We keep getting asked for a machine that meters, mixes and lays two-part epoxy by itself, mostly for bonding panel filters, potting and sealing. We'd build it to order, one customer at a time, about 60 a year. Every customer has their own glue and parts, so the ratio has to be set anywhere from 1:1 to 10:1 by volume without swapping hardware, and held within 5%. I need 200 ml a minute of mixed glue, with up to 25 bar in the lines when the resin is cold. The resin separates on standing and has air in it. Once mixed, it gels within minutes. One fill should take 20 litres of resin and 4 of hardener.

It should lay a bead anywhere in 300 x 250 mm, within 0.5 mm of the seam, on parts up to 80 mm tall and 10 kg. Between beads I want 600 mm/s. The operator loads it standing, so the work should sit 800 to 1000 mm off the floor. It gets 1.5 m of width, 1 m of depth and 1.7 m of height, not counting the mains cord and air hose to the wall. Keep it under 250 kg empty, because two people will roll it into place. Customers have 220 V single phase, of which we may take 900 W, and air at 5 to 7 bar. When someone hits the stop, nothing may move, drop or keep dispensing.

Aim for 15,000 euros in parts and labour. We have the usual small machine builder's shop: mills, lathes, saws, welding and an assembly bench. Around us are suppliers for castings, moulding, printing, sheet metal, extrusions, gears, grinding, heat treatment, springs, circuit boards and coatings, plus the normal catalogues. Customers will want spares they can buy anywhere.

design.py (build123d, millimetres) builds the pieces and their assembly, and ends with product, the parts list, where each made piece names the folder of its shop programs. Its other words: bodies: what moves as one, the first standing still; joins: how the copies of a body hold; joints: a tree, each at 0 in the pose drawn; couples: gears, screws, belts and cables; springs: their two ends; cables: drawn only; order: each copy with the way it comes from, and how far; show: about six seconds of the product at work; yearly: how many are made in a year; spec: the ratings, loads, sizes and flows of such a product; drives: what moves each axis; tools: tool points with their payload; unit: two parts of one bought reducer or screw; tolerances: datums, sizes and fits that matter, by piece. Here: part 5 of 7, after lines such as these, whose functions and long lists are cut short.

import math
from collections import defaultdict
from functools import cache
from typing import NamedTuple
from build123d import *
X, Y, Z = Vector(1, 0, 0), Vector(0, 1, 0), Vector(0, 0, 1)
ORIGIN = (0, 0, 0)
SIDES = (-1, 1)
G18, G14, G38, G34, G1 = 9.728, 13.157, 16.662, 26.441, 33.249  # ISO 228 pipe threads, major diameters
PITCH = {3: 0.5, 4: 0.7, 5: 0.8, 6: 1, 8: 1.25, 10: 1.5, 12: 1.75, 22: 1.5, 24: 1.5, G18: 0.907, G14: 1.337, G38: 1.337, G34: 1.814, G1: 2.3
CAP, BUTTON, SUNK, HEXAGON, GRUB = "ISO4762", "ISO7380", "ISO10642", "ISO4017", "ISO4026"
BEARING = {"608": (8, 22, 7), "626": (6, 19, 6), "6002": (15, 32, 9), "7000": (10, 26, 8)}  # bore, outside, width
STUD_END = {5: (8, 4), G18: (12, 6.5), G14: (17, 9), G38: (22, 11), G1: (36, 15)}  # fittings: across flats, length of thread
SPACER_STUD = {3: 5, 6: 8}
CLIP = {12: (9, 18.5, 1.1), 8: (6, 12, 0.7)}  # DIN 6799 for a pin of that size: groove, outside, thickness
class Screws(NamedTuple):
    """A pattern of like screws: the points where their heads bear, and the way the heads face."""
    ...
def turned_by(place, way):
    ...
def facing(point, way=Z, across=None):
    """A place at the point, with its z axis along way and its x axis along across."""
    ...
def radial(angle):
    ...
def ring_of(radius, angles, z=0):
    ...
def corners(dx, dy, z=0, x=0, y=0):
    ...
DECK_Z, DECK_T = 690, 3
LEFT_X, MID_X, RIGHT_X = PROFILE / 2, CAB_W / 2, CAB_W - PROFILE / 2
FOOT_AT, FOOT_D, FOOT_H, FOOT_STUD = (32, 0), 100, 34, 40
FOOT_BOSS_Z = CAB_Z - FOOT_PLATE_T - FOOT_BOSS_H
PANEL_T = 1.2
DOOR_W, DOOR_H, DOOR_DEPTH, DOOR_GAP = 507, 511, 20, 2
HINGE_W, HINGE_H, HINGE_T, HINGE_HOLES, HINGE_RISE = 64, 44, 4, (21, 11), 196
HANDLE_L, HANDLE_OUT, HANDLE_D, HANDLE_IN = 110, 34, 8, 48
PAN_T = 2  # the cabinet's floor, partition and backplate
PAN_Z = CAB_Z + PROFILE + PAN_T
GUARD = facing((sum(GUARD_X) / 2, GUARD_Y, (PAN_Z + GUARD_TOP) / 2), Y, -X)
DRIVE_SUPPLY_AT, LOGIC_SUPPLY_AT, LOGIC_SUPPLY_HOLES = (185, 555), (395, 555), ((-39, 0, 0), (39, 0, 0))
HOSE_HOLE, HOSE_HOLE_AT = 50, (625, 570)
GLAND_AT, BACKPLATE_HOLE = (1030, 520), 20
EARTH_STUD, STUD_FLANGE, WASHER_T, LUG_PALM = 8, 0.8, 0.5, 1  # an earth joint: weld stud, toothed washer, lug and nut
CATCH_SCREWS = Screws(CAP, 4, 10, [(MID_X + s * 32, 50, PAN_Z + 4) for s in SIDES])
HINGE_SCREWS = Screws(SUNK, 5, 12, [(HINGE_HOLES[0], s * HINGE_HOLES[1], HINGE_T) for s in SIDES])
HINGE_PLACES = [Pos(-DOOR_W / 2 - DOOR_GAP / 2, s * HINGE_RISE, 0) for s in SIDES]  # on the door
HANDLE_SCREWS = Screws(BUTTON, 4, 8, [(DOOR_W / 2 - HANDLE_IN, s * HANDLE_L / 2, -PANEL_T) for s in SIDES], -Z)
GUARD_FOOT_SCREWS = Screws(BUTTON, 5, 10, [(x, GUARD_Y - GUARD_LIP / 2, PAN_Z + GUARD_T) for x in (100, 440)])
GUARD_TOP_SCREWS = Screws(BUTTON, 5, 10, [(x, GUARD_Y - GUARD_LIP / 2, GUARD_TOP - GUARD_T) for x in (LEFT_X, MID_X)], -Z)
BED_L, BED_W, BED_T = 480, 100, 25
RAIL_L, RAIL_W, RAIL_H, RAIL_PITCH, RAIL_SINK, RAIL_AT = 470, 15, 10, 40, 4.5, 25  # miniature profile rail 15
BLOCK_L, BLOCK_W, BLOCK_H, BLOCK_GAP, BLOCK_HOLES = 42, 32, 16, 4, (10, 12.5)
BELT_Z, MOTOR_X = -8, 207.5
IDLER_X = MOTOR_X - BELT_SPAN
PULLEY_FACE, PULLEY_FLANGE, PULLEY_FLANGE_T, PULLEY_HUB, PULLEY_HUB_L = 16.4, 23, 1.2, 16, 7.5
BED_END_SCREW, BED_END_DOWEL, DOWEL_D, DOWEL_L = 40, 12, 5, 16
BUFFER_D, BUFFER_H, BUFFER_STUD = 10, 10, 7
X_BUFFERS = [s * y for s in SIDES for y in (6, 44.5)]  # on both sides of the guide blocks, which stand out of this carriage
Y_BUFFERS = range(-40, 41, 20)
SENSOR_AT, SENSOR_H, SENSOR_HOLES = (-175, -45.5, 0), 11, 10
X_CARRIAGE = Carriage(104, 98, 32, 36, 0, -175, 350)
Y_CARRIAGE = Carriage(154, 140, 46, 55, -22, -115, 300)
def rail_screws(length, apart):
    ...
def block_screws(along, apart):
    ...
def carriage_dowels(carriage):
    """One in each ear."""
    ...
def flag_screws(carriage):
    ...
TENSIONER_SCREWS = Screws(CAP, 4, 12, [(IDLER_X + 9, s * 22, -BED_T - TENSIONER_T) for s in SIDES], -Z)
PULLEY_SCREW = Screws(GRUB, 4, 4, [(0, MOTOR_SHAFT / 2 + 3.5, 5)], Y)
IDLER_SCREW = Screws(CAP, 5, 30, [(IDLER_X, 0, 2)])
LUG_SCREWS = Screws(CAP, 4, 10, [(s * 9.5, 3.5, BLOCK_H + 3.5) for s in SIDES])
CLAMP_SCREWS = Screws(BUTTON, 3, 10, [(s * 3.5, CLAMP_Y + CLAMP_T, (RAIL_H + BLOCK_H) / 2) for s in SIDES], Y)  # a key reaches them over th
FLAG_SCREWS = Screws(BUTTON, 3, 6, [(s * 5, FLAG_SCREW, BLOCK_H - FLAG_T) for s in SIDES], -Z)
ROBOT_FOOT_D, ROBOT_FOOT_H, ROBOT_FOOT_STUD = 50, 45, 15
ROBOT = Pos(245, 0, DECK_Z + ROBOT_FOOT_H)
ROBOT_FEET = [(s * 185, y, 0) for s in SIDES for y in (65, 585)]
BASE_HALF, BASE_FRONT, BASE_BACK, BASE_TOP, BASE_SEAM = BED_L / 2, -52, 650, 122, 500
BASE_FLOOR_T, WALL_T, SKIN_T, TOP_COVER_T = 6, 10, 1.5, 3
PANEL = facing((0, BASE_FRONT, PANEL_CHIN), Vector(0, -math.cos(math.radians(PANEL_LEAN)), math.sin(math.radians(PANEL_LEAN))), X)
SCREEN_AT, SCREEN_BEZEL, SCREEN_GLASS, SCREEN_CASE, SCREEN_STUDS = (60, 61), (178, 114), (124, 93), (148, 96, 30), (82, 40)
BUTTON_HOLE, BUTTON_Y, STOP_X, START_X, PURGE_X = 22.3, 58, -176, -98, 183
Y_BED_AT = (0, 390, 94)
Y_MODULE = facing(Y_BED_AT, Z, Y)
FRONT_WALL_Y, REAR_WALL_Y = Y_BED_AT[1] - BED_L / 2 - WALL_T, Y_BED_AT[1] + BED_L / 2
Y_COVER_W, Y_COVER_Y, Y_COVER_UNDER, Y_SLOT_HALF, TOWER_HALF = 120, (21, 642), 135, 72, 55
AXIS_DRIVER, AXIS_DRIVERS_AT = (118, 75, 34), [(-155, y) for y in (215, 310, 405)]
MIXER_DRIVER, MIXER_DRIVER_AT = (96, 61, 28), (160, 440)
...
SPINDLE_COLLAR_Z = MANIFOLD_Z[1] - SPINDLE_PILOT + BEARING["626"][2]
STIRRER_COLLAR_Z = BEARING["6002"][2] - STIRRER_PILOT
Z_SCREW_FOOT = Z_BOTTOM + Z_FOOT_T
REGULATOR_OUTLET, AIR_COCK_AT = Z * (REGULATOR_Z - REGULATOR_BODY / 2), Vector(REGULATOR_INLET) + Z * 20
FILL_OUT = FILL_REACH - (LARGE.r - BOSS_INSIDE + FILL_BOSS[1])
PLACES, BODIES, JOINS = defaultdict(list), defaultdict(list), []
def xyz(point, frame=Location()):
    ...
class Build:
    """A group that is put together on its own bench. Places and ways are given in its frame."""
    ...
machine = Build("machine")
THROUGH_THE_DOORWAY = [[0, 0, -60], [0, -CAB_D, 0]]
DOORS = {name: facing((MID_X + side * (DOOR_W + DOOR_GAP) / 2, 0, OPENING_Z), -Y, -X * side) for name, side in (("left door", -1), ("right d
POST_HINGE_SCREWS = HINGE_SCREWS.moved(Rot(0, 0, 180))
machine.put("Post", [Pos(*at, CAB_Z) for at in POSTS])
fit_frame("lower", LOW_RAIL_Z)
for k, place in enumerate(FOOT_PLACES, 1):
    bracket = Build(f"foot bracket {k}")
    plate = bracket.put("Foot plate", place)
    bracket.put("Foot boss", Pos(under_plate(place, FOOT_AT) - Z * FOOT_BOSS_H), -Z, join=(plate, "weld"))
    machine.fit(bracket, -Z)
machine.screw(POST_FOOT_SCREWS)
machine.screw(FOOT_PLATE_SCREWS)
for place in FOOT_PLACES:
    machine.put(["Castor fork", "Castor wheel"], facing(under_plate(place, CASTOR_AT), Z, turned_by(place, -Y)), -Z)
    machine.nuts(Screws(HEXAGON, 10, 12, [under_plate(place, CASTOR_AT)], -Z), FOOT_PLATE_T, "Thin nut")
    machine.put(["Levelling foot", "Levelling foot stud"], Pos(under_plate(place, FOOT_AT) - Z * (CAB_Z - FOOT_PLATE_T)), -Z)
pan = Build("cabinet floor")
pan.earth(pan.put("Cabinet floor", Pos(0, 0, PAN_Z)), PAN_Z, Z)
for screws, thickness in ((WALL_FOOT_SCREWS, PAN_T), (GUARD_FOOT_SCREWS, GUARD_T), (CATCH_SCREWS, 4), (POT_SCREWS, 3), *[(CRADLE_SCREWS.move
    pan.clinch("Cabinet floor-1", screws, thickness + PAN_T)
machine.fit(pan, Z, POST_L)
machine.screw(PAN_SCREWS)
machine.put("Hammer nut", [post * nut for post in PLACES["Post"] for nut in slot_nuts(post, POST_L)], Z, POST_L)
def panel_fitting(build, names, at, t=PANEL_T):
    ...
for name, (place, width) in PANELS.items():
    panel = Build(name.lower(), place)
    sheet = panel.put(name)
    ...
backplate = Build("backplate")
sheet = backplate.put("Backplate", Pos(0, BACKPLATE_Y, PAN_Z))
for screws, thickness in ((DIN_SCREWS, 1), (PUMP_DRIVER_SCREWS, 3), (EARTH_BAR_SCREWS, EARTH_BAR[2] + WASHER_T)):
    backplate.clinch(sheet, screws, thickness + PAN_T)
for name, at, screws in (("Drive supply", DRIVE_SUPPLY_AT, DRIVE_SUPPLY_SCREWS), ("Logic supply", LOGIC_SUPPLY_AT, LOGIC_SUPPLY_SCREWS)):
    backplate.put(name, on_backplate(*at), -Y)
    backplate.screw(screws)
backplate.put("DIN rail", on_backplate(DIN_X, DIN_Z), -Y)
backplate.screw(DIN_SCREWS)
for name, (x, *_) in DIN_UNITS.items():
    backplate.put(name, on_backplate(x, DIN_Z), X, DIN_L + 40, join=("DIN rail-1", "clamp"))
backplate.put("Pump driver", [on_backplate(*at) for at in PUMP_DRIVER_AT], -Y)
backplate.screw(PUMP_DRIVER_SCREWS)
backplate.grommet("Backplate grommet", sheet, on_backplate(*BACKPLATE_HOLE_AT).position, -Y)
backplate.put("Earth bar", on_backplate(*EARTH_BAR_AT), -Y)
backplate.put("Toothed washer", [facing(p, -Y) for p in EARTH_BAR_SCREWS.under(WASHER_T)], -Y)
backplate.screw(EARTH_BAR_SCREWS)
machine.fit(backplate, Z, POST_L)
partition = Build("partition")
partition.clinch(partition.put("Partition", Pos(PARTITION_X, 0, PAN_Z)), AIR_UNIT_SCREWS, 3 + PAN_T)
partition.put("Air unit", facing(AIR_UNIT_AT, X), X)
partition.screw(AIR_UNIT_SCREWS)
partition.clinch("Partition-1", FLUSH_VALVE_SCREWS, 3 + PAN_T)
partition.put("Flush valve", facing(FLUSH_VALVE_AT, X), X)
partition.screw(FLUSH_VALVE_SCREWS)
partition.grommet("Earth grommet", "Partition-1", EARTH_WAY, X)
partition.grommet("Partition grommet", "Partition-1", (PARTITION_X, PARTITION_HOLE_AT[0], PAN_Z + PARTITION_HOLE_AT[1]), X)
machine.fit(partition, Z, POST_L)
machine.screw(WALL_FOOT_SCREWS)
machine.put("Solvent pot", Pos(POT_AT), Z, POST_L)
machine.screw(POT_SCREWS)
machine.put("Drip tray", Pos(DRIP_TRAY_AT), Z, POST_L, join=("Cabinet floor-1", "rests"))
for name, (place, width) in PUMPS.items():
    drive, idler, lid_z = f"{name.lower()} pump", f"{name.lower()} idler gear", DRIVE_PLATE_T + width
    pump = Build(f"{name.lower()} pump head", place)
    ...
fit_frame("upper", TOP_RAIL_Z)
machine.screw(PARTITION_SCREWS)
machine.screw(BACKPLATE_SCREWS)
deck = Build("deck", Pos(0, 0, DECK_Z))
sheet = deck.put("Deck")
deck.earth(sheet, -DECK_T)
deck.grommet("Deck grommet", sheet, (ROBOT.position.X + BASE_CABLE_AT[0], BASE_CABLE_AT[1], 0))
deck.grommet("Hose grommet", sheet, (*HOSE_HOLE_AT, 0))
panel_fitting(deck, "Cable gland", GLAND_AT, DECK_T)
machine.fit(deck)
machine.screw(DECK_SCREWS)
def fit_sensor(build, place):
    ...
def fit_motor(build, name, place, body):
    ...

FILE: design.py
def belt_module(axis, frame, size, body):
    module = Build(f"{axis} module", ROBOT * frame)
    bed = module.put("Bed")
    for end in SIDES:
        module.pin(bed, DOWEL_D, DOWEL_L, [p - X * end * DOWEL_L / 2 for p in bed_dowels(end)], X * end)
    module.put("Guide rail", [Pos(0, s * RAIL_AT) for s in SIDES], Z, 30)
    module.screw(rail_screws(RAIL_L, RAIL_AT))
    motor = Pos(MOTOR_X, 0, -BED_T)
    fit_motor(module, "Belt motor", motor, f"{axis} pulley")
    pulley = module.group(f"{axis} pulley", Pos(MOTOR_X, 0), f"{axis} pulley")
    pulley.put("Pulley")
    pulley.screw(PULLEY_SCREW)
    module.fit(pulley, Z, 40)
    module.put("Tensioner", Pos(IDLER_X, 0, -BED_T), -Z, 30)
    module.put(["Idler sleeve", "Idler"], Pos(IDLER_X, 0), Z, 40, moving=f"{axis} idler")
    module.screw(IDLER_SCREW)
    module.put("Belt", Pos((MOTOR_X + IDLER_X) / 2, 0, BELT_Z), in_place="wound")
    module.screw(TENSIONER_SCREWS)
    fit_sensor(module, Pos(SENSOR_AT))
    slide = module.within(Pos(size.at, 0), body)
    slide.put("Guide block", [Pos(x, y) for x, y, _ in corners(size.blocks, RAIL_AT)], -X, RAIL_L / 2 + size.at + size.blocks + BLOCK_L)
    slide.put("Belt lug", travel=40)
    slide.put("Belt clamp", travel=40)
    carriage = slide.group(f"{axis} carriage")
    carriage.dowel(carriage.put(f"{axis.upper()} carriage"), carriage_dowels(size))
    carriage.put("Home flag", Pos(size.flag, SENSOR_AT[1]), -Z, 20)
    carriage.screw(flag_screws(size))
    slide.fit(carriage, Z, 40)
    slide.screw(block_screws(size.blocks, RAIL_AT))
    slide.screw(LUG_SCREWS)
    slide.screw(CLAMP_SCREWS)
    return module


robot = Build("robot", ROBOT)
robot.fit(belt_module("y", Y_MODULE, Y_CARRIAGE, "table"))
for end, name in zip(SIDES, ("Front cross wall", "Rear cross wall")):
    wall = robot.group(name.lower())
    plate = wall.put(name)
    for side in SIDES:
        wall.dowel(plate, wall_dowels(side, [FRONT_WALL_Y if end < 0 else REAR_WALL_Y]))
    wall.put("Buffer", [facing(p, -Y * end) for p in buffers_at(end, Y_MODULE, Y_BUFFERS)], -Y * end, 20)
    robot.fit(wall, Y * end, 40)
    robot.screw(y_bed_screws(end))
for side, name in zip(SIDES, ("Left side plate", "Right side plate")):
    robot.dowel(robot.put(name, way=X * side), column_dowels(side))
    robot.screw(wall_screws(side))

floor = robot.group("electronics floor")
floor.put("Base floor")
floor.put("Axis driver", [Pos(*at, BASE_FLOOR_T) for at in AXIS_DRIVERS_AT])
floor.screw(AXIS_DRIVER_SCREWS)
floor.put("Mixer driver", Pos(*MIXER_DRIVER_AT, BASE_FLOOR_T))
floor.screw(MIXER_DRIVER_SCREWS)
floor.put("Board spacer", [Pos(p) for p in BOARD_SCREWS.under(BOARD_T + BOARD_RISE)])
floor.put("Motion board", Pos(*BOARD_AT, BASE_FLOOR_T + BOARD_RISE))
floor.screw(BOARD_SCREWS)
robot.fit(floor, -Z)
robot.screw(BASE_FLOOR_SCREWS)
robot.put("Robot foot", [Pos(p) for p in ROBOT_FEET], -Z)
robot.nuts(Screws(HEXAGON, 8, ROBOT_FOOT_STUD, ROBOT_FEET, -Z), BASE_FLOOR_T)

console = robot.group("front panel")
sheet = console.put("Front panel")
for side in SIDES:
    console.clinch(sheet, wing_screws(side), 2 * SKIN_T + WALL_T)
face = console.within(PANEL)
face.put(["Touch screen", "Touch screen glass"], Pos(*SCREEN_AT))
face.nuts(Screws(CAP, 3, 7, corners(*SCREEN_STUDS, 0, *SCREEN_AT)), SKIN_T)
for name, x in (("Emergency stop", STOP_X), ("Start button", START_X), ("Purge button", PURGE_X)):
    panel_fitting(face, [name, f"{name} cap"], (x, BUTTON_Y), SKIN_T)
robot.fit(console, -Y, 150)
for side in SIDES:
    robot.put("Side skin", Pos(side * BASE_HALF - SKIN_T * (side < 0), 0), X * side)
    robot.screw(wing_screws(side))
    robot.screw(skin_screws(side))
lid = robot.group("top cover")
sheet = lid.put("Top cover")
lid.fastener("Standoff M4x13", "STANDOFF M4x13", Y_COVER_FRONT_SCREWS.under(Y_COVER_UNDER + SKIN_T - BASE_TOP), Z, 20, come=-Z, join=(sheet, "press"))
robot.fit(lid)
robot.screw(TOP_COVER_SCREWS)
tail = robot.group("tail cover")
tail.put("Tail cover")
for name, place in GX_SOCKETS.items():
    tail.put(f"{name} socket", place, -Y, 20)
    tail.put("Socket nut", place * Pos(0, 0, SKIN_T), Y, 20)
robot.fit(tail, Y, 160)
robot.screw(TAIL_TOP_SCREWS)
robot.screw(TAIL_REAR_SCREWS)
robot.grommet("Tail grommet", "Tail cover-1", (TAIL_HOLE_AT[0], BASE_BACK + SKIN_T, TAIL_HOLE_AT[1]), Y)
robot.put("Y cover", Y_COVER)
robot.screw(Y_COVER_FRONT_SCREWS)
robot.screw(Y_COVER_REAR_SCREWS)

TABLE_AT = Pos(0, Y_BED_AT[1] + Y_CARRIAGE.at + TABLE_SHIFT, Y_BED_AT[2] + Y_CARRIAGE.top)
table = robot.within(TABLE_AT, "table")
pinned = table.group("pinned table")  # its pins are pressed in on the bench, with the plate flat on the anvil
pinned.pin(pinned.put("Table"), TABLE_PIN, DOWEL_L, TABLE_PINS_AT, Z)
table.fit(pinned, Z, 60)
table.screw(TABLE_SCREWS)
plate = table.put("Fixture", Pos(0, 0, TABLE[2]))
table.screw(FIXTURE_SCREWS)
table.put(["Filter frame", "Filter media"], [Pos(s * FILTER_AT, 0, TABLE[2] + FIXTURE[2] - NEST_DEPTH) for s in SIDES], join=(plate, "rests"))


def fit_column(name, side):
    column = robot.group(name.lower())
    column.put(name)
    column.put("Buffer", [facing(p, -X * side) for p in buffers_at(side, X_MODULE, X_BUFFERS)], -X * side, 20)
    column.put("Peg", [facing((side * BASE_HALF, PEG_Y, z), -X * side) for z in PEG_Z], -X * side, 20)
    robot.fit(column, X * side)
    robot.screw(column_foot_screws(side))


fit_column("Left column", -1)
robot.fit(belt_module("x", X_MODULE, X_CARRIAGE, "carriage"), X, 40)
robot.screw(beam_screws(-1))
fit_column("Right column", 1)
robot.screw(beam_screws(1))
robot.put("Beam cover", Pos(0, COLUMN_Y[0], X_BED_AT[2]), -Y)
robot.screw(BEAM_COVER_SCREWS)
robot.put("Chain tray")
robot.screw(TRAY_SCREWS)
robot.put("Cable chain", CHAIN_FOOT)
robot.screw(CHAIN_SCREWS.moved(CHAIN_FOOT))
hood = robot.group("motor hood")
sheet = hood.put("Motor hood", Pos(HOOD_AT))
clamp = hood.within(HOSE_CLAMP_AT)
clamp.clinch(sheet, HOSE_CLAMP_SCREW, HOSE_CLAMP[2] + BRACKET_T)
clamp.put("Hose clamp")
clamp.screw(HOSE_CLAMP_SCREW)
tower = hood.within(Pos(0, 0, HOOD_AT[2]))
panel_fitting(tower, ["Tower light", "Green lens", "Amber lens", "Red lens"], TOWER_AT, BRACKET_T)
robot.fit(hood, Z, 150)
robot.screw(HOOD_SCREWS)
robot.put("Air block", facing(AIR_BLOCK_AT, X), X)
robot.screw(AIR_BLOCK_SCREWS)

# ---------------------------------------------------------------- Z unit, built on the X carriage

z_unit = robot.within(Z_UNIT, "carriage")
z_slide = z_unit.within(body="head")
SCREW_AXIS = Pos(0, Z_SCREW_Y)
z_unit.dowel(z_unit.put("Z back plate", way=-Y), Z_RAIL_DOWELS)
z_unit.screw(Z_BACK_SCREWS)
z_unit.put("Z guide rail", [Z_RAILS * Pos(0, s * Z_RAIL_AT) for s in SIDES], -Y)
z_unit.screw(Z_RAIL_SCREWS)
fit_sensor(z_unit, Z_SENSOR)
z_slide.put("Guide block", [Z_SLIDE * Pos(x, y) for x, y, _ in corners(Z_BLOCKS, Z_RAIL_AT)], Z, Z_TOP + BLOCK_L)

drive = z_slide.group("ball screw unit")
drive.put(["Ball nut", "Ball screw"], SCREW_AXIS, moving="z screw")
slider = drive.group("z slider")
slider.dowel(slider.put("Z slider"), YOKE_DOWELS)
slider.put("Home flag", Z_SENSOR, Y, 20)
slider.screw(FLAG_SCREWS.moved(Z_SENSOR))
drive.fit(slider, -Z, 230)
drive.screw(BALL_NUT_SCREWS)
fixed = drive.within(body="carriage")
fixed.put("Bearing block")
for k in range(2):
    fixed.bearing("7000", "Ball screw-1", SCREW_AXIS * Pos(0, 0, Z_JOURNAL + k * BEARING["7000"][2]), Z, 60, "z screw")
fixed.put("Bearing retainer", SCREW_AXIS * Pos(0, 0, LOCK_NUT_Z))
fixed.screw(RETAINER_SCREWS)
drive.within(body="z screw").put("Lock nut", SCREW_AXIS * Pos(0, 0, LOCK_NUT_Z))
z_unit.fit(drive, -Y)
z_slide.screw(Z_BLOCK_SCREWS)
z_unit.screw(BEARING_FOOT_SCREWS)
coupling = z_unit.within(body="z screw").put("Z coupling", SCREW_AXIS * Pos(0, 0, Z_COUPLING_AT), Z, 140, join=("Ball screw-1", "clamp"))
z_unit.bearing("608", "Ball screw-1", SCREW_AXIS * Pos(0, 0, Z_SCREW_FOOT - BEARING["608"][2]), -Z, 30, "z screw")
for name, z, way in (("Z foot plate", Z_SCREW_FOOT, -Z), ("Z motor plate", Z_MOTOR_PLATE[0], Z)):
    bulkhead = z_unit.group(name.lower())
    bulkhead.put(name)
    bulkhead.put("Buffer", facing((*Z_BUFFER_AT, z), -way), -way, 20)
    z_unit.fit(bulkhead, way, 120)
z_unit.screw(Z_BULKHEAD_SCREWS)
z_unit.grommet("Lead grommet", "Z motor plate-1", (*Z_LEAD_HOLE, Z_MOTOR_PLATE[1]))
JOINS.append([coupling, fit_motor(z_unit, "Z motor", Z_MOTOR, "z screw"), "clamp"])
z_slide.dowel(z_slide.put("Z yoke", way=-Y), HEAD_DOWELS.moved(HEAD))
z_slide.screw(YOKE_SCREWS)
cap = z_unit.group("z cap")
cap.grommet("Cap grommet", cap.put("Z cap"), (*Z_CAP_HOLE, Z_TOP + Z_CAP_T))

cap.put("Hose mast", Pos(*MAST_AT, Z_TOP + Z_CAP_T))
cap.screw(MAST_SCREW)
cap.put("Mast cap", Pos(*MAST_AT, Z_TOP + Z_CAP_T + MAST_H))
z_unit.fit(cap)
z_unit.screw(Z_CAP_SCREWS)
for side in SIDES:
    z_unit.put("Z side cover", Pos(side * Z_HALF - Z_COVER_T * (side < 0), 0), X * side)
    z_unit.screw(z_side_screws(side))
shelf = z_unit.group("valve shelf")
shelf.put("Valve shelf")
shelf.put(["Solenoid bank", "Solenoid bank fittings"], Pos(*VALVE_BANK_AT, SHELF_Z))
shelf.screw(VALVE_BANK_SCREWS)
z_unit.fit(shelf, X)
for side in SIDES:
    z_unit.screw(z_bulkhead_side_screws(side))
z_unit.put("Z front cover", way=-Y)
z_unit.screw(Z_FRONT_SCREWS)
shelf = z_unit.group("chain shelf")
sheet = shelf.put("Chain shelf")
shelf.clinch(sheet, CHAIN_SCREWS.moved(CHAIN_HEAD), 2 + BRACKET_T)
shelf.put("Cable chain moving end", CHAIN_HEAD)
shelf.screw(CHAIN_SCREWS.moved(CHAIN_HEAD))
z_unit.fit(shelf, Y)
z_unit.screw(CHAIN_SHELF_SCREWS)

# ---------------------------------------------------------------- mixing head


def spindle_group(build, name, bearing, collar_z, collar, body):
    """A spindle with a bearing pressed on at each side of its collar."""
    group = build.group(f"{name.lower()} spindle")
    shaft = group.within(body=body).put(f"{name} spindle")
    group.bearing(bearing, shaft, Pos(0, 0, collar_z - BEARING[bearing][2]), -Z, 100, body)
    group.put(f"{name} bearing spacer", Pos(0, 0, collar_z))
    group.bearing(bearing, shaft, Pos(0, 0, collar_z + collar[1]), Z, 50, body)
    return group


head = z_slide.group("mixing head", HEAD)
turning = head.within(body="mixer")
block_copy = head.put("Manifold")
head.put("Mixer seal", Pos(0, 0, MIXER_SEAT_Z), -Z, 30, join=(block_copy, "press"))
head.put("Mixer seal", Pos(0, 0, UPPER_SEAL_Z - SPINDLE_SEAL[1]), Z, 30, join=(block_copy, "press"))
head.put("Purge check valve", Pos(outlet_of("purge")), -Z, 30, join=(block_copy, "press"))
for dowels in (MANIFOLD_DOWELS, *[VALVE_DOWELS.moved(place) for place in VALVES.values()]):
    head.dowel(block_copy, dowels)
head.fit(spindle_group(head, "Mixer", "626", SPINDLE_COLLAR_Z, SPINDLE_COLLAR, "mixer"), Z, 60)
head.put("Spindle housing", Pos(0, 0, MANIFOLD_Z[1]))
head.screw(SPINDLE_HOUSING_SCREWS)
coupling = turning.put("Mixer coupling", Pos(0, 0, MIXER_COUPLING_AT), join=("Mixer spindle-1", "clamp"))
for name, place in VALVES.items():
    valve, colour = head.group(f"{name} valve", place), "Purge" if name == "purge" else "Valve"
    body = valve.put("Valve body")
    valve.put("Seat O-ring", Pos(0, 0, 0.55), -Z, 20)
    valve.put("Needle seal", Pos(0, 0, BUSH_Z[0] - NEEDLE_SEAL[1]), Z, 20, join=(body, "press"))
    valve.put("Valve bush", travel=20)
    valve.put("Rod O-ring", Pos(0, 0, BUSH_Z[1] + 0.75), Z, 20)
    valve.put(f"{colour} cylinder")
    needle = valve.group(f"{name} needle", body=f"{name} needle")
    needle.put("Valve piston")
    needle.put("Valve needle", way=-Z, travel=20)
    needle.put("Piston O-ring", Pos(0, 0, sum(PISTON_Z) / 2), in_place="opened")  # stretched over the piston
    valve.fit(needle, Z, 80)
    valve.put("Valve spring", Pos(0, 0, PISTON_Z[1]), Z, 30)
    valve.put(f"{colour} cap", travel=30)
    valve.screw(VALVE_CAP_SCREWS)
    valve.screw(STROKE_SCREW)
    valve.nuts(Screws(GRUB, 5, 4, [Z * VALVE_CAP_TOP], -Z), 0, "Thin nut")
    valve.put("Air elbow", facing((0, CYLINDER_D / 2 - 0.8, AIR_PORT_Z), Y, -X if name == "purge" else Z), Y, 20)
    up = turned_by(place.inverse(), Z)
    valve.put("Purge elbow" if name == "purge" else "Hose elbow", facing((VALVE_SIDE / 2, 0, VALVE_INLET_Z), X, up), X, 20)
    head.fit(valve, turned_by(place, Z), 30)
    head.screw(VALVE_SCREWS.moved(place))
head.put("Head plate", way=Y)
head.screw(MANIFOLD_SCREWS)
head.put("Mixer motor plate")
head.screw(MIXER_PLATE_SCREWS)
z_slide.fit(head, -Y)
head = z_slide.within(HEAD)
head.screw(HEAD_SCREWS)
JOINS.append([coupling, fit_motor(head, "Mixer motor", MIXER_MOTOR, "mixer"), "clamp"])
head.within(body="mixer").put("Mixer rotor", way=-Z, travel=20, join=("Mixer spindle-1", "snap"))
head.put("Mixer tube", way=-Z, travel=125)
head.put("Mixer retainer", way=-Z, travel=140)

machine.fit(robot, Z, 100)
machine.screw(Screws(HEXAGON, 8, 16, [(x, y, -ROBOT_FOOT_H - DECK_T) for x, y, _ in ROBOT_FEET], -Z).moved(ROBOT), path=THROUGH_THE_DOORWAY)
for name, place in GX_SOCKETS.items():
    machine.put(f"{name} plug", ROBOT * place, Y, 20)

# ---------------------------------------------------------------- pressure tanks


def on_shell(tank, angle, z, out):
    """A place that looks outward from the shell, with its x axis down."""
    return facing(radial(angle) * (tank.r + out) + Z * z, radial(angle), -Z)


def level_port(tank, z):
    return on_shell(tank, tank.level_angle, z, LEVEL_BOSS[1] - BOSS_INSIDE) * Rot(0, 0, 180 * (z == tank.level_z[0]))


FILL_PORT = on_shell(LARGE, FILL_ANGLE, FILL_Z, FILL_BOSS[1] - BOSS_INSIDE)
FILL_VALVE_AT = FILL_PORT * facing((FILL_DROP, 0, FILL_OUT), -X, Z) * Rot(0, 0, FILL_VALVE_TURN)


def outlet_valve_at(tank):
    return Pos(*tank.outlet, OUTLET_END + OUTLET_THREAD_L) * Rot(0, 0, -90)


def welded_tank(name, tank):
    vessel = Build(f"{name.lower()} tank", Pos(tank.at))
    shell = vessel.put(f"{name} tank shell")
    bottom = vessel.put(f"{name} tank bottom", Pos(0, 0, tank.under), -Z, 30, join=(shell, "weld"))
    vessel.put(f"{name} tank rim", Pos(0, 0, tank.rim - tank.plate), join=(shell, "weld"))
    vessel.put(f"{name} outlet pipe", Pos(*tank.outlet), -Z, 150, join=(bottom, "weld"))
    for angle in BOLT_ANGLES:
        eye = Rot(0, 0, angle) * facing((tank.bolt_r, 0, tank.pin_z), Y)
        half = tank.eye_w / 2 + LUG_PLAY
        vessel.put(f"{name} bolt lug", [eye * Pos(0, 0, z) for z in (half, -half - LUG_T)], radial(angle), join=(shell, "weld"))
    ports = [level_port(tank, z) for z in tank.level_z]
    vessel.put("Level boss", ports, radial(tank.level_angle), join=(shell, "weld"))
    if tank == LARGE:
        vessel.put("Filling boss", FILL_PORT, radial(FILL_ANGLE), join=(shell, "weld"))
        vessel.put("Tank leg", [Pos(p) for p in ring_of(LEG_R, LEG_ANGLES, BASE_RING[2])], -Z, join=(bottom, "weld"))
        vessel.put("Base ring", way=-Z, travel=80, join=([f"Tank leg-{k + 1}" for k in range(len(LEG_ANGLES))], "weld"))
    else:
        for angle in TAB_ANGLES:
            vessel.put("Foot tab", Rot(0, 0, angle), radial(angle), join=(shell, "weld"))
    vessel.put("Level elbow", ports, radial(tank.level_angle))
    vessel.put("Level switch", facing((*tank.switch, tank.under), -Z), -Z, 100)
    vessel.put(f"{name} lid O-ring", Pos(0, 0, tank.rim - tank.groove[2] / 2), Z, 20)
    return vessel


def dressed_lid(name, tank):
    lid = Build(f"{name.lower()} lid", Pos(tank.at) * Pos(0, 0, tank.top))
    plate = lid.put(f"{name} lid")
    ports = {port: Pos(*at) for port, at in (LARGE_PORTS if tank == LARGE else SMALL_PORTS).items()}
    if tank == LARGE:
        turning = lid.within(body="stirrer")
        for place in (facing(Z * (2 * STIRRER_SEAL[1] - tank.lid_t), -Z), Pos(0, 0, -tank.lid_t)):
            lid.put("Stirrer seal", place, -Z, 30, join=(plate, "press"))
        lid.put("Seal retainer", Pos(0, 0, -tank.lid_t - SEAL_RETAINER[2]), -Z, 20)
        lid.screw(SEAL_RETAINER_SCREWS)
        lid.fit(spindle_group(lid, "Stirrer", "6002", STIRRER_COLLAR_Z, STIRRER_COLLAR, "stirrer"))
        turning.key("Stirrer key", "Stirrer spindle-1", STIRRER_KEY)
        lid.put("Stirrer housing")
        lid.screw(STIRRER_HOUSING_SCREWS)
        coupling = turning.put("Stirrer coupling", Pos(0, 0, STIRRER_COUPLING_AT), join=("Stirrer spindle-1", "clamp"))
        lid.put("Stirrer post", [Pos(p) for p in STIRRER_POSTS])
        lid.put(["Sight glass", "Sight glass window"], Pos(*SIGHT_GLASS_AT))
        lid.put(["Vacuum gauge", "Vacuum gauge dial"], ports["gauge"])
        lid.put(["Air tee", "Air tee valve"], ports["air"])
        lid.put(["Stirrer motor", "Stirrer motor shaft"], Pos(GEARHEAD_OFFSET, 0, POST_H), moving="stirrer")
        JOINS.append([coupling, BODIES["stirrer"][-1], "clamp"])
        lid.screw(GEARHEAD_SCREWS)
        paddle = turning.group("paddle")
        tube = paddle.put("Stirrer tube")
        paddle.put("Paddle", Pos(0, 0, PADDLE_Z), -Z, 80, join=(tube, "weld"))
        lid.fit(paddle, -Z)
        turning.screw(STIRRER_PIN)
        turning.nuts(STIRRER_PIN, STIRRER_TUBE[0], "Self-locking nut")
    for port, angle in LEVERS[tank].items():  # the first takes a vacuum pump, to fill and degas, with the tank's air shut off
        lid.put(["Vent valve", "Vent valve lever"], ports[port] * Rot(0, 0, angle))
    lid.put(f"{name} relief valve", ports["relief"])
    lid.put("Regulator union", ports["regulator"])
    regulator = lid.group(f"{name.lower()} regulator", ports["regulator"])
    regulator.put([f"{name} regulator", f"{name} regulator ring", f"{name} regulator dial"])
    if tank == SMALL:
        regulator.put("Air cock", Pos(AIR_COCK_AT))
    lid.fit(regulator, Z, 30)
    return lid


for name, tank, bolts, grip in (("Large", LARGE, RING_BOLTS, BASE_RING[2]), ("Small", SMALL, TAB_BOLTS, TAB[2])):
    site = machine.within(Pos(tank.at))
    site.fit(welded_tank(name, tank), Z)
    site.screw(bolts)
    site.nuts(bolts, grip + DECK_T, path=THROUGH_THE_DOORWAY)
    site.put("Outlet valve", outlet_valve_at(tank), -Z, 30)
    site.fit(dressed_lid(name, tank), Z, tank.rim)
    for angle in BOLT_ANGLES:
        clamp = site.within(Rot(0, 0, angle) * Pos(tank.bolt_r, 0))
        clamp.put(f"{name} swing bolt", Pos(0, 0, tank.pin_z), X)
        pivot = facing((0, tank.over_lugs / 2, tank.pin_z), Y, -Z)
        clamp.put(f"{name} clevis pin", pivot, Y, 40)
        clamp.put(f"{name} clip", pivot * Pos(0, 0, -tank.over_lugs - PIVOT_END_PLAY - CLIP[tank.bolt][2]), Z, 20)
        clamp.put(f"{name} eye nut", Pos(0, 0, tank.top - NUT_RECESS) * Rot(0, 0, EYE_NUT_TURN - angle))
site = machine.within(Pos(LARGE.at))
site.put("Filling elbow", FILL_PORT, radial(FILL_ANGLE))
site.put(["Filling valve", "Filling valve grip"], FILL_VALVE_AT, -Z)
site.put("Filling hose end", FILL_VALVE_AT * facing(Z * -FILL_VALVE[1], -Z), -Z)
site.put("Hose clip", Pos((FILL_VALVE_AT * Pos(0, 0, -FILL_VALVE[1] - 34)).position) * Rot(0, 0, 200), -Z, join=("Filling hose end-1", "clamp"))

# ---------------------------------------------------------------- inner guard and doors

guard = Build("inner guard", GUARD)
guard.earth(guard.put("Inner guard"), 0, Z)
machine.fit(guard, path=[[30, 0, 0], [0, -100, 0]])
machine.screw(GUARD_FOOT_SCREWS)
machine.screw(GUARD_TOP_SCREWS, path=[[0, 0, -25], [60, 0, 0], [0, -100, 0]])
machine.put("Door catch", Pos(MID_X, 0, PAN_Z), -Y, 80)
machine.screw(CATCH_SCREWS)

for name, place in DOORS.items():
    door = Build(name, place, name)
    sheet = door.put("Door")
    door.earth(sheet, -PANEL_T)
    door.put("Door handle", Pos(DOOR_W / 2 - HANDLE_IN, 0))
    door.screw(HANDLE_SCREWS)
    for hinge in HINGE_PLACES:
        door.clinch(sheet, HINGE_SCREWS.moved(hinge), HINGE_T + PANEL_T)
        door.within(body="cabinet").put(["Hinge post leaf", "Hinge door leaf"], hinge, moving=name)
        door.screw(HINGE_SCREWS.moved(hinge))
    machine.fit(door, -Y)
    for hinge in HINGE_PLACES:
        machine.screw(POST_HINGE_SCREWS.moved(place * hinge))


# ================================================================ the product

ALUMINIUM, SHEET_ALUMINIUM, EXTRUSION, STAINLESS, FREE_STAINLESS = "aluminium 6061-T6", "aluminium 5052-H32", "aluminium 6063-T6", "stainless steel 304", "stainless steel 303"
SHEET_STEEL, GEAR_STEEL, SHAFT_STEEL = "steel DC01", "case-hardening steel 16MnCr5", "alloy steel 42CrMo4"
WHITE, SILVER, POLISHED, BLACK = "#eeeef0 paint", "aluminium", "polished stainless steel", "black plastic"


def thread(male, size, length, points=(ORIGIN,), way=Z, pitch=None):
    """Threads that begin at the points and run against way."""
    return [{"male": male, "d": size, "pitch": pitch or PITCH[size], "from": xyz(p), "to": xyz(Vector(p) - way * length)} for p in points]


def stud(size):
    return thread(True, size, STUD_END[size][1])


def made(folder, material, finish=SILVER, **more):
    return {"folder": folder, "material": material, "finish": finish, **more}


def bought(name, material, finish, grams, *threads, **more):
    return {"bought": name, "material": material, "finish": finish, "grams": grams, **({"threads": sum(threads, [])} if threads else {}), **more}


def grommet(d, t):
    return bought(f"rubber grommet for a {d} mm hole, {t} mm panel", "rubber EPDM", "black rubber", math.ceil(d * (t + 5) / 130))


FOOT, CASTOR, HINGE = "levelling foot M12, 100 across, with lock nut", "stem castor M10, wheel 56", "profile hinge 64 x 44, zinc"
GUIDE = "profile rail and carriage miniature 15, 4.61 kN"
BELT_MOTOR = "NEMA 23 stepper motor 1.2 N m, 2.8 A, D shaft 8 x 35, with spring-applied brake 1 N m 24 V"
BRAKE_MOTOR = "NEMA 23 stepper motor 1.2 N m, 2.8 A, with spring-applied brake 1 N m 24 V"
BRUSHLESS = "brushless motor 57 frame, 48 V 100 W, 0.32 N m, 3000 rpm, with Hall sensors"
PUMP_MOTOR = "closed-loop NEMA 34 stepper gear motor, 6 A, with encoder, planetary gearbox 5:1, 9 N m at its keyed output"
GEARMOTOR = "induction gear motor 220 V 90 W, gearbox 30:1, 14 N m, with thermal cut-out"
BALL_SCREW, IDLER, SCREEN = "ball screw and nut 12 x 10, 3.7 kN", "idler pulley HTD 3M, 20 teeth, on two ball bearings", "colour touch screen, window 124 x 93, RS-485, 24 V 6 W"
ANGULAR = "angular contact ball bearing 7000, 10 x 26 x 8"
STOP, START, PURGE = "emergency stop button 22 mm, 2 NC", "push button 22 mm, green, 1 NO", "push button 22 mm, yellow, 2 NO"
TOWER, BANK, FILTER_PANEL = "tower light 50 mm, 24 V 3 W, three tiers", "manifold with three 3/2 solenoid valves, 24 V 2.5 W", "panel filter 78 x 240"
REGULATORS = {"Large": "pressure regulator G1/4, 0 to 4 bar, with gauge 52", "Small": "pressure regulator G1/4, 0 to 4 bar, with gauge 40"}
VENT, TEE, VACUUM, SIGHT, FILL = "angle ball valve G1/4", "air tee with a shut-off branch, on a closed stand G1/4", "compound gauge 52, G1/4, -1 to 5 bar", "sight glass G1, 10 bar", "ball valve G1, stainless"
BUTTON_THREAD = thread(True, 22, 16)
GX_PINS = {"Power": (4, 10), "Bus": (5, 7), "Stop": (7, 5)}  # pins, amperes: no plug fits another's socket

PIECES = {
    # cabinet
    "Post": made("post", EXTRUSION),
    "Long rail": made("long_rail", EXTRUSION),
    "Cross rail": made("cross_rail", EXTRUSION),
    "Foot plate": made("foot_plate", "mild steel S235", "zinc steel"),
    "Foot boss": made("foot_boss", "mild steel S235", "zinc steel"),
    "Deck": made("deck", STAINLESS, "stainless steel"),
    "Cabinet floor": made("cabinet_floor", SHEET_STEEL, WHITE),
    "Partition": made("partition", "galvanised steel DX51D", "zinc steel"),
    "Backplate": made("backplate", "galvanised steel DX51D", "zinc steel"),
    "Inner guard": made("inner_guard", "galvanised steel DX51D", "zinc steel"),
    "Door": made("door", SHEET_STEEL, WHITE),
    "Right panel": made("right_panel", SHEET_STEEL, WHITE),
    "Left panel": made("left_panel", SHEET_STEEL, WHITE),
    "Rear panel": made("rear_panel", SHEET_STEEL, WHITE),
    "Hammer nut": bought("hammer nut for profile 40, slot 8, M5, steel", "mild steel", "zinc steel", 5, thread(False, 5, 7.2, [Z * 2.2])),
    "Ring nut": bought("panel nut M22 x 1.5", "brass", "nickel", 5, thread(False, 22, 4, [Z * 4])),
    "Levelling foot": bought(FOOT, "PA6-GF30", BLACK, 160),
    "Levelling foot stud": bought(FOOT, "mild steel", "zinc steel", 55, thread(True, 12, FOOT_H + FOOT_STUD - FOOT_BOSS_Z, [Z * (FOOT_H + FOOT_STUD)])),
    "Castor fork": bought(CASTOR, "mild steel", "zinc steel", 170, thread(True, 10, 12, [Z * 12])),
    "Castor wheel": bought(CASTOR, "PA6", BLACK, 60),
    "Hinge post leaf": bought(HINGE, "zinc", "grey steel", 42),
    "Hinge door leaf": bought(HINGE, "zinc", "grey steel", 36),
    "Door handle": bought("bow handle 110, 8 round, M4", STAINLESS, POLISHED, 60, thread(False, 4, 9, [(0, s * HANDLE_L / 2, 0) for s in SIDES], -Z)),
    "Door catch": bought("double magnetic door catch, 2 x 40 N", "ABS", BLACK, 60),
    "Fan": bought("fan 92 x 25, 24 V 3 W", "PBT-GF30", BLACK, 90),
    "Fan guard": bought("wire finger guard for a 92 fan", "mild steel", "blackened steel", 22),
    "Air inlet": bought("bulkhead elbow for 12 mm tube, M22 x 1.5", "brass", "nickel", 90, thread(True, 22, 16)),
    "Hole plug": bought("blanking grommet for a 24 hole", "rubber EPDM", "black rubber", 4),
    "Cable gland": bought("cable gland M22 x 1.5, for 6 to 12 mm", "PA6", BLACK, 12, thread(True, 22, 10)),
    "Deck grommet": grommet(BASE_CABLE_HOLE, DECK_T),
    "Hose grommet": grommet(HOSE_HOLE, DECK_T),
    "Partition grommet": grommet(BASE_CABLE_HOLE, PAN_T),
    "Backplate grommet": grommet(BACKPLATE_HOLE, PAN_T),
    "Earth grommet": grommet(BACKPLATE_HOLE, PAN_T),
    "Tail grommet": grommet(TAIL_HOLE, SKIN_T),
    "Cap grommet": grommet(Z_CAP_HOLE_D, Z_CAP_T),
    "Lead grommet": grommet(Z_LEAD_HOLE_D, Z_MOTOR_PLATE[1] - Z_MOTOR_PLATE[0]),
    # electrics and air in the cabinet
    "Mains plug": bought("IEC 60320 C19 plug of the mains cord, 250 V 16 A, with moulded strain relief", "PVC", BLACK, 45),
    "Toothed washer": bought("toothed lock washer DIN 6798 A, M4", "spring steel", "zinc steel", 0.12),
    "Mains inlet": bought("IEC 60320 C20 inlet, 250 V 16 A", "PA6 V0", BLACK, 20),
    "Isolator": bought("rotary isolator switch, 2 poles, 250 V 16 A", "PA6 V0", "#c0281e plastic", 70, thread(True, 22, 12)),
    "Drive supply": bought("enclosed power supply 220 V to 48 V 450 W", SHEET_ALUMINIUM, SILVER, 950, thread(False, 4, 5, corners(75, 25), -Z)),
    "Logic supply": bought("enclosed power supply 220 V to 24 V 150 W", SHEET_ALUMINIUM, SILVER, 480, thread(False, 3, 4, LOGIC_SUPPLY_HOLES, -Z)),
    "DIN rail": bought("top-hat rail EN 60715, 35 x 7.5, 400 long", "mild steel", "zinc steel", 140),
    "Circuit breaker": bought("circuit breaker with 30 mA earth-leakage trip, 250 V C10, clip-on", "PA6 V0", "white plastic", 200),
    "Drive contactor": bought("contactor with four poles, 20 A, also for 48 V DC, coil 24 V with suppressor, clip-on", "PA6 V0", "grey plastic", 330),
    "Stirrer contactor": bought("contactor 9 A, coil 24 V with suppressor, clip-on", "PA6 V0", "grey plastic", 330),
    "Safety relay": bought("two-channel safety relay 24 V 2 W with monitored reset, clip-on", "PA6 V0", "#e6c319 plastic", 190),
    "PLC": bought("programmable controller 24 V 8 W, two pulse outputs, RS-485, clip-on", "PC-ABS V0", "dark grey plastic", 420),
    "Terminal blocks": bought("eight fuse terminals 2.5 mm2 for 5 x 20 fuses, each with its return terminal, clip-on", "PA6 V0", "grey plastic", 150),
    "Pump driver": bought("closed-loop stepper driver 48 V 8 A", ALUMINIUM, "black paint", 580),
    "Earth stud": bought("capacitor-discharge weld stud M4, 8 long, A2", STAINLESS, "stainless steel", 0.85, thread(True, 4, EARTH_STUD - STUD_FLANGE, [Z * EARTH_STUD])),
    "Earth bar": bought("earth bar, eight screw terminals", "brass", "brass", 46),
    "Earth lug": bought("ring terminal M4 for the earth wire", "copper", "tin", 1),
    "Air unit": bought("air filter and regulator G1/4, 10 bar, with gauge", "aluminium A380", "light grey paint", 380),
    "Flush valve": bought("twin 2/2 solenoid valve for solvent and air, 24 V 2 x 4 W, PTFE seats, a non-return valve in each inlet", "stainless steel 316", "stainless steel", 380),
    "Solvent pot": bought("pressure pot 1.2 l, 6 bar, with regulator, relief valve and dip tube", STAINLESS, "stainless steel", 1700),
    "Drip tray": bought("stainless pan GN 1/3, 20 deep", STAINLESS, "stainless steel", 370),
    # gear pumps
    "Pump cradle": made("pump_cradle", "mild steel S235", "zinc steel"),
    "Pump housing": made("pump_housing", ALUMINIUM),
    "Pump drive plate": made("pump_drive_plate", "cast iron", "grey steel"),
    "Pump port plate": made("pump_port_plate", "cast iron", "grey steel"),
    "Resin gear plate": made("resin_gear_plate", "cast iron", "grey steel"),
    "Hardener gear plate": made("hardener_gear_plate", "cast iron", "grey steel"),
    "Resin gear": made("resin_gear", GEAR_STEEL, "ground steel"),
    "Hardener gear": made("hardener_gear", GEAR_STEEL, "ground steel"),
    "Resin pump shaft": made("resin_pump_shaft", SHAFT_STEEL, "ground steel"),
    "Hardener pump shaft": made("hardener_pump_shaft", SHAFT_STEEL, "ground steel"),
    "Resin pump axle": made("resin_pump_axle", SHAFT_STEEL, "ground steel"),
    "Hardener pump axle": made("hardener_pump_axle", SHAFT_STEEL, "ground steel"),
    "Pump seal": bought("pressure shaft seal 12 x 22 x 7, EPDM", "rubber EPDM", "black rubber", 4),
    "Dowel pin 4x8": bought("hardened dowel pin 4 m6 x 8, steel, ISO 8734", "hardened steel, 60 HRC", "ground steel", 0.8),
    "Pressure switch": bought("pressure switch G1/8, opens at 28 bar, 24 V, flush stainless diaphragm", "stainless steel 316", "stainless steel", 90, stud(G18)),
    "Pump relief valve": bought("cartridge relief valve G1/4, set to 31 bar, EPDM seals", "stainless steel 316", "stainless steel", 60, stud(G14)),
    "Pump hose end": bought("crimped hose end G3/8", "stainless steel 316", "stainless steel", 70, stud(G38)),
    "Pump coupling": bought("jaw coupling 40 x 66 with keyed clamp hubs, bores 14 and 12, 21 N m", ALUMINIUM, SILVER, 150),
    "Pump key": bought("parallel key DIN6885 A 4 x 4 x 20, steel C45", "steel C45", "steel", 2.4),
    "Pump motor": bought(PUMP_MOTOR, "steel", "black paint", 4500),
    "Pump motor shaft": bought(PUMP_MOTOR, "steel", "ground steel", 85),
    # belt modules
    "Bed": made("bed", ALUMINIUM),
    "Tensioner": made("tensioner", ALUMINIUM),
    "X carriage": made("x_carriage", ALUMINIUM),
    "Y carriage": made("y_carriage", ALUMINIUM),
    "Belt lug": made("belt_lug", ALUMINIUM),
    "Belt clamp": made("belt_clamp", STAINLESS, "stainless steel"),
    "Home flag": made("home_flag", STAINLESS, "stainless steel"),
    "Guide rail": bought(GUIDE, "bearing steel", "ground steel", 498),
    "Z guide rail": bought(GUIDE, "bearing steel", "ground steel", 212),

    "Guide block": bought(GUIDE, "bearing steel", "ground steel", 59, thread(False, 3, 4, corners(*BLOCK_HOLES, BLOCK_H))),
    "Belt motor": bought(BELT_MOTOR, "laminated steel", "black paint", 1025),
    "Belt motor shaft": bought(BELT_MOTOR, "steel", "ground steel", 25),
    "Pulley": bought("timing pulley HTD 3M, 20 teeth, 15 mm belt, bore 8", ALUMINIUM, SILVER, 14, thread(False, 4, 4, [(0, PULLEY_HUB / 2, 5)], Y)),
    "Idler sleeve": bought(IDLER, "bearing steel", "ground steel", 7),
    "Idler": bought(IDLER, ALUMINIUM, SILVER, 12),
    "Belt": bought("timing belt HTD 3M, 3 mm pitch, 15 wide, endless, 900 long", "rubber", "black rubber", 30, flexible=True),
    "Home sensor": bought("slotted optical home switch, 24 V NPN", "PBT-GF30", BLACK, 3),
    "Buffer": bought("polyurethane buffer 10 x 10, 90 Shore A, with stud M4", "rubber PUR", "black rubber", 3, thread(True, 4, BUFFER_STUD)),
    # robot base and bridge
    "Base floor": made("base_floor", ALUMINIUM, "black anodised aluminium"),
    "Left side plate": made("left_side_plate", ALUMINIUM),
    "Right side plate": made("right_side_plate", ALUMINIUM),
    "Front cross wall": made("front_cross_wall", ALUMINIUM),
    "Rear cross wall": made("rear_cross_wall", ALUMINIUM),
    "Side skin": made("side_skin", SHEET_ALUMINIUM, "#c9cacb paint"),
    "Front panel": made("front_panel", SHEET_STEEL, WHITE),
    "Top cover": made("top_cover", SHEET_ALUMINIUM),
    "Tail cover": made("tail_cover", SHEET_ALUMINIUM),
    "Y cover": made("y_cover", SHEET_ALUMINIUM),
    "Motion board": made("motion_board", "FR4", "#1c6b3a plastic"),
    "Table": made("table", ALUMINIUM),
    "Fixture": made("fixture", "phenolic laminate", "#e8823c plastic"),
    "Left column": made("left_column", ALUMINIUM),
    "Right column": made("right_column", ALUMINIUM),
    "Peg": made("peg", FREE_STAINLESS, "stainless steel", threads=thread(True, 6, 7, [Z * -2])),
    "Beam cover": made("beam_cover", SHEET_ALUMINIUM, WHITE),
    "Chain tray": made("chain_tray", SHEET_ALUMINIUM),
    "Motor hood": made("motor_hood", SHEET_ALUMINIUM, WHITE),
    "Robot foot": bought("rubber machine foot 50 x 45, stud and thread M8", "rubber NR", "black rubber", 110, thread(True, 8, ROBOT_FOOT_STUD, [Z * ROBOT_FOOT_STUD]), thread(False, 8, 16, [Z * -ROBOT_FOOT_H], -Z)),
    "Axis driver": bought("stepper driver 48 V 4.2 A", ALUMINIUM, "black paint", 230),
    "Mixer driver": bought("brushless motor driver 48 V 5 A", ALUMINIUM, "black paint", 160),
    "Board spacer": bought("hexagon spacer M3 x 10, male and female", "brass", "brass", 2, thread(True, 3, SPACER_STUD[3]), thread(False, 3, 7, [Z * BOARD_RISE])),
    **{f"{name} socket": bought(f"round keyed panel socket M20 x 1, {pins} pins, 250 V {amps} A", "zinc", "nickel", 16, thread(True, GX_THREAD, GX_FRONT, [Z * GX_FRONT], pitch=1))
       for name, (pins, amps) in GX_PINS.items()},
    **{f"{name} plug": bought(f"round keyed cable plug with screwed ring M20 x 1, {pins} contacts, 250 V {amps} A", "zinc", "nickel", 36, thread(False, GX_THREAD, GX_FRONT - 4.5, [Z * GX_FRONT], pitch=1))
       for name, (pins, amps) in GX_PINS.items()},
    "Socket nut": bought("panel nut M20 x 1", "zinc", "nickel", 2, thread(False, GX_THREAD, 2, [Z * 2], pitch=1)),
    "Touch screen": bought(SCREEN, "PC-ABS", "#3d82cf plastic", 420, thread(True, 3, 7, corners(*SCREEN_STUDS))),
    "Touch screen glass": bought(SCREEN, "glass", "#cdd0e4 plastic", 60),
    "Emergency stop": bought(STOP, "zinc", "chrome", 45, BUTTON_THREAD),
    "Emergency stop cap": bought(STOP, "PC", "#e0464f plastic", 14),
    "Start button": bought(START, "zinc", "chrome", 40, BUTTON_THREAD),
    "Start button cap": bought(START, "PC", "#35b08c plastic", 3),
    "Purge button": bought(PURGE, "zinc", "chrome", 40, BUTTON_THREAD),
    "Purge button cap": bought(PURGE, "PC", "#f0cb28 plastic", 3),
    "Tower light": bought(TOWER, "ABS", "white plastic", 190, thread(True, 22, 14)),
    "Green lens": bought(TOWER, "PC", "#12953f plastic", 18),
    "Amber lens": bought(TOWER, "PC", "#d88d14 plastic", 18),
    "Red lens": bought(TOWER, "PC", "#bd1c26 plastic", 18),
    "Air block": bought("air distributor G1/4 with a check valve in each branch", ALUMINIUM, "#23283a paint", 260),
    "Hose clamp": bought("twin hose clamp for two 11 mm hoses, one screw M5", "PP", BLACK, 10),
    "Cable chain": bought("cable chain 18 x 30, fixed end", "PA6-GF30", BLACK, 150),
    "Cable chain moving end": bought("cable chain 18 x 30, moving end", "PA6-GF30", BLACK, 70),
    "Filter frame": bought(FILTER_PANEL, "PP", BLACK, 70, prop=True),
    "Filter media": bought(FILTER_PANEL, "card", "#77795a plastic", 30, prop=True),
    # Z unit
    "Z back plate": made("z_back_plate", ALUMINIUM),
    "Z slider": made("z_slider", ALUMINIUM),
    "Z yoke": made("z_yoke", ALUMINIUM),
    "Bearing block": made("bearing_block", ALUMINIUM),
    "Bearing retainer": made("bearing_retainer", STAINLESS, "stainless steel"),
    "Z foot plate": made("z_foot_plate", ALUMINIUM),
    "Z motor plate": made("z_motor_plate", ALUMINIUM),
    "Z cap": made("z_cap", ALUMINIUM),
    "Z side cover": made("z_side_cover", SHEET_ALUMINIUM),
    "Z front cover": made("z_front_cover", SHEET_ALUMINIUM, WHITE),
    "Hose mast": made("hose_mast", "acetal (POM)", "#c6d6ee plastic", threads=thread(True, 8, MAST_STUD[1] - MAST_STUD[0], [Z * (MAST_H + MAST_STUD[1])])),
    "Mast cap": made("mast_cap", "acetal (POM)", BLACK, threads=thread(False, 8, MAST_STUD[1] + 2, way=-Z)),
    "Valve shelf": made("valve_shelf", STAINLESS, "stainless steel"),
    "Chain shelf": made("chain_shelf", STAINLESS, "stainless steel"),
    "Ball screw": bought(BALL_SCREW, "bearing steel", "bright steel", 170, thread(True, 10, 11, [Z * (LOCK_NUT_Z + 11)], pitch=1)),
    "Ball nut": bought(BALL_SCREW, "bearing steel", "grey steel", 137),
    "Lock nut": bought("bearing lock nut M10 x 1", "steel", "blackened steel", 9, thread(False, 10, LOCK_NUT[1], [Z * LOCK_NUT[1]], pitch=1)),
    "Bearing 7000 outer ring": bought(ANGULAR, "bearing steel", "ground steel", 14),
    "Bearing 7000 inner ring": bought(ANGULAR, "bearing steel", "ground steel", 6),
    "Bearing 608 outer ring": {"bought": "BEARING 608"},
    "Bearing 608 inner ring": {"bought": "BEARING 608"},
    "Z coupling": bought("jaw coupling 25 x 28 with clamp hubs, bores 8 and 8, 5 N m", ALUMINIUM, SILVER, 28),
    "Z motor": bought(BRAKE_MOTOR, "laminated steel", "black paint", 1030),
    "Z motor shaft": bought(BRAKE_MOTOR, "steel", "ground steel", 19),
    "Solenoid bank": bought(BANK, ALUMINIUM, "dark grey paint", 260, thread(False, 4, 8, [(0, s * 25, 0) for s in SIDES], -Z)),
    "Solenoid bank fittings": bought(BANK, "PBT-GF30", "#2a62c4 plastic", 12),
    # mixing head
    "Head plate": made("head_plate", ALUMINIUM),
    "Manifold": made("manifold", ALUMINIUM, threads=thread(False, RETAINER_THREAD, 8.5, [Z * MANIFOLD_Z[0]], -Z)),
    "Valve body": made("valve_body", FREE_STAINLESS, "stainless steel"),
    "Valve cylinder": made("valve_cylinder", ALUMINIUM),
    "Purge cylinder": made("valve_cylinder", ALUMINIUM, "#9fd8bd anodised aluminium"),
    "Valve bush": made("valve_bush", "acetal (POM)", "white plastic"),
    "Valve cap": made("valve_cap", ALUMINIUM),
    "Purge cap": made("valve_cap", ALUMINIUM, "#c4ead8 anodised aluminium"),
    "Valve needle": made("valve_needle", FREE_STAINLESS, "stainless steel", threads=thread(True, 3, 3.4, [Z * (PISTON_Z[0] + 4.5)])),
    "Valve piston": made("valve_piston", ALUMINIUM, threads=thread(False, 3, PISTON_Z[1] - PISTON_Z[0], [Z * PISTON_Z[1]])),
    "Valve spring": made("valve_spring", "spring steel", "steel"),
    "Spindle housing": made("spindle_housing", ALUMINIUM),
    "Mixer bearing spacer": made("mixer_bearing_spacer", ALUMINIUM),
    "Mixer spindle": made("mixer_spindle", "stainless steel 420", "stainless steel"),
    "Mixer motor plate": made("mixer_motor_plate", ALUMINIUM),
    "Mixer retainer": made("mixer_retainer", ALUMINIUM, threads=thread(True, RETAINER_THREAD, 5.5, [Z * (MIXER_SEAT_Z - MIXER_BELL[1])])),
    "Bearing 626 outer ring": {"bought": "BEARING 626"},
    "Bearing 626 inner ring": {"bought": "BEARING 626"},
    "Mixer seal": bought("spring-energised rotary seal 6 x 10 x 3, PTFE, with its groove filled", "PTFE", "white plastic", 0.3),
    "Purge check valve": bought("press-in non-return valve 3 x 7, opens at 0.5 bar", "stainless steel 316", "stainless steel", 0.3),
    "Needle seal": bought("rod seal 4 x 10 x 4, EPDM", "rubber EPDM", "black rubber", 1),
    "Seat O-ring": {"bought": "ORING 5x1.5", "material": "rubber EPDM"},
    "Rod O-ring": {"bought": "ORING 4x1.5", "material": "rubber NBR"},
    "Piston O-ring": {"bought": "ORING 16x2", "material": "rubber NBR"},
    "Mixer coupling": bought("jaw coupling 20 x 24 with clamp hubs, bores 6 and 8, 2 N m", ALUMINIUM, SILVER, 16),
    "Mixer motor": bought(BRUSHLESS, ALUMINIUM, "grey steel", 930),
    "Mixer motor shaft": bought(BRUSHLESS, "steel", "ground steel", 19),
    "Mixer tube": bought("disposable dynamic mixer tube 12 x 140", "PP", "clear", 8),
    "Mixer rotor": bought("disposable dynamic mixer rotor, ten stages, snap-on", "acetal (POM)", "#c2485c plastic", 4),
    "Hose elbow": bought("crimped hose elbow G1/8", "brass", "brass", 35, stud(G18)),
    "Purge elbow": bought("push-in elbow G1/8 for 6 mm tube, EPDM seals", "PP", "#1d2b4a plastic", 10, stud(G18)),
    "Air elbow": bought("push-in elbow M5 for 4 mm tube", "PBT-GF30", "#2a62c4 plastic", 4, stud(5)),
    # pressure tanks
    "Large tank shell": made("large_tank_shell", STAINLESS, POLISHED),
    "Small tank shell": made("small_tank_shell", STAINLESS, POLISHED),
    "Large tank bottom": made("large_tank_bottom", STAINLESS, "stainless steel"),
    "Small tank bottom": made("small_tank_bottom", STAINLESS, "stainless steel"),
    "Large tank rim": made("large_tank_rim", STAINLESS, POLISHED),
    "Small tank rim": made("small_tank_rim", STAINLESS, POLISHED),
    "Large lid": made("large_lid", STAINLESS, POLISHED),
    "Small lid": made("small_lid", STAINLESS, POLISHED),
    "Large bolt lug": made("large_bolt_lug", STAINLESS, POLISHED),
    "Small bolt lug": made("small_bolt_lug", STAINLESS, POLISHED),
    "Large outlet pipe": made("large_outlet_pipe", STAINLESS, "stainless steel"),
    "Small outlet pipe": made("small_outlet_pipe", STAINLESS, "stainless steel"),
    "Level boss": made("level_boss", STAINLESS, "stainless steel"),
    "Filling boss": made("filling_boss", STAINLESS, "stainless steel"),
    "Tank leg": made("tank_leg", STAINLESS, POLISHED),
    "Base ring": made("base_ring", STAINLESS, POLISHED),
    "Foot tab": made("foot_tab", STAINLESS, POLISHED),
    "Stirrer housing": made("stirrer_housing", ALUMINIUM),
    "Stirrer bearing spacer": made("stirrer_bearing_spacer", ALUMINIUM),
    "Stirrer spindle": made("stirrer_spindle", FREE_STAINLESS, "stainless steel"),
    "Stirrer tube": made("stirrer_tube", STAINLESS, "stainless steel"),
    "Paddle": made("paddle", STAINLESS, "stainless steel"),
    "Large lid O-ring": {"bought": "ORING 270x5", "material": "rubber EPDM"},
    "Small lid O-ring": {"bought": "ORING 152x4", "material": "rubber EPDM"},
    "Large swing bolt": bought("eye bolt DIN 444 M12 x 110, A2", STAINLESS, POLISHED, 125, thread(True, LARGE.bolt, 45, [Z * LARGE.bolt_l])),
    "Small swing bolt": bought("eye bolt DIN 444 M8 x 75, A2", STAINLESS, POLISHED, 38, thread(True, SMALL.bolt, 30, [Z * SMALL.bolt_l])),
    "Large clevis pin": bought("clevis pin 12 x 32 with groove, A2", STAINLESS, POLISHED, 38),
    "Small clevis pin": bought("clevis pin 8 x 28 with groove, A2", STAINLESS, POLISHED, 14),
    "Large clip": {"bought": "DIN6799 9", "finish": "stainless steel"},
    "Small clip": {"bought": "DIN6799 6", "finish": "stainless steel"},
    "Large eye nut": bought("eye nut DIN 582 M12, A2", STAINLESS, POLISHED, 110, thread(False, LARGE.bolt, 1.1 * LARGE.bolt, way=-Z)),
    "Small eye nut": bought("eye nut DIN 582 M8, A2", STAINLESS, POLISHED, 35, thread(False, SMALL.bolt, 1.1 * SMALL.bolt, way=-Z)),
    "Bearing 6002 outer ring": {"bought": "BEARING 6002"},
    "Bearing 6002 inner ring": {"bought": "BEARING 6002"},
    "Stirrer seal": bought("pressure shaft seal 15 x 24 x 5, EPDM", "rubber EPDM", "black rubber", 3),
    "Seal retainer": made("seal_retainer", STAINLESS, "stainless steel"),
    "Stirrer coupling": bought("keyed clamp coupling 32 x 34, bores 15 and 15, 30 N m", "steel", "steel", 150),
    "Stirrer key": bought("parallel key DIN6885 A 5 x 5 x 12, steel C45", "steel C45", "steel", 2.1),
    "Stirrer post": bought("hexagon spacer M6 x 70, male and female", STAINLESS, "stainless steel", 75, thread(True, 6, SPACER_STUD[6]), thread(False, 6, 13, [Z * POST_H])),
    "Stirrer motor": bought(GEARMOTOR, "aluminium A380", "#d8d7d0 paint", 4300),
    "Stirrer motor shaft": bought(GEARMOTOR, "steel", "ground steel", 64),
    "Large regulator": bought(REGULATORS["Large"], "aluminium A380", "#1d2230 plastic", 225, thread(False, G14, 11, [REGULATOR_OUTLET], -Z)),
    "Large regulator ring": bought(REGULATORS["Large"], "PA6", "#b5202e plastic", 6),
    "Large regulator dial": bought(REGULATORS["Large"], ALUMINIUM, "white paint", 4),
    "Small regulator": bought(REGULATORS["Small"], "aluminium A380", BLACK, 205, thread(False, G14, 11, [REGULATOR_OUTLET], -Z), thread(False, G18, 8, [AIR_COCK_AT])),
    "Small regulator ring": bought(REGULATORS["Small"], "PA6", "#b5202e plastic", 6),
    "Small regulator dial": bought(REGULATORS["Small"], ALUMINIUM, "white paint", 3),
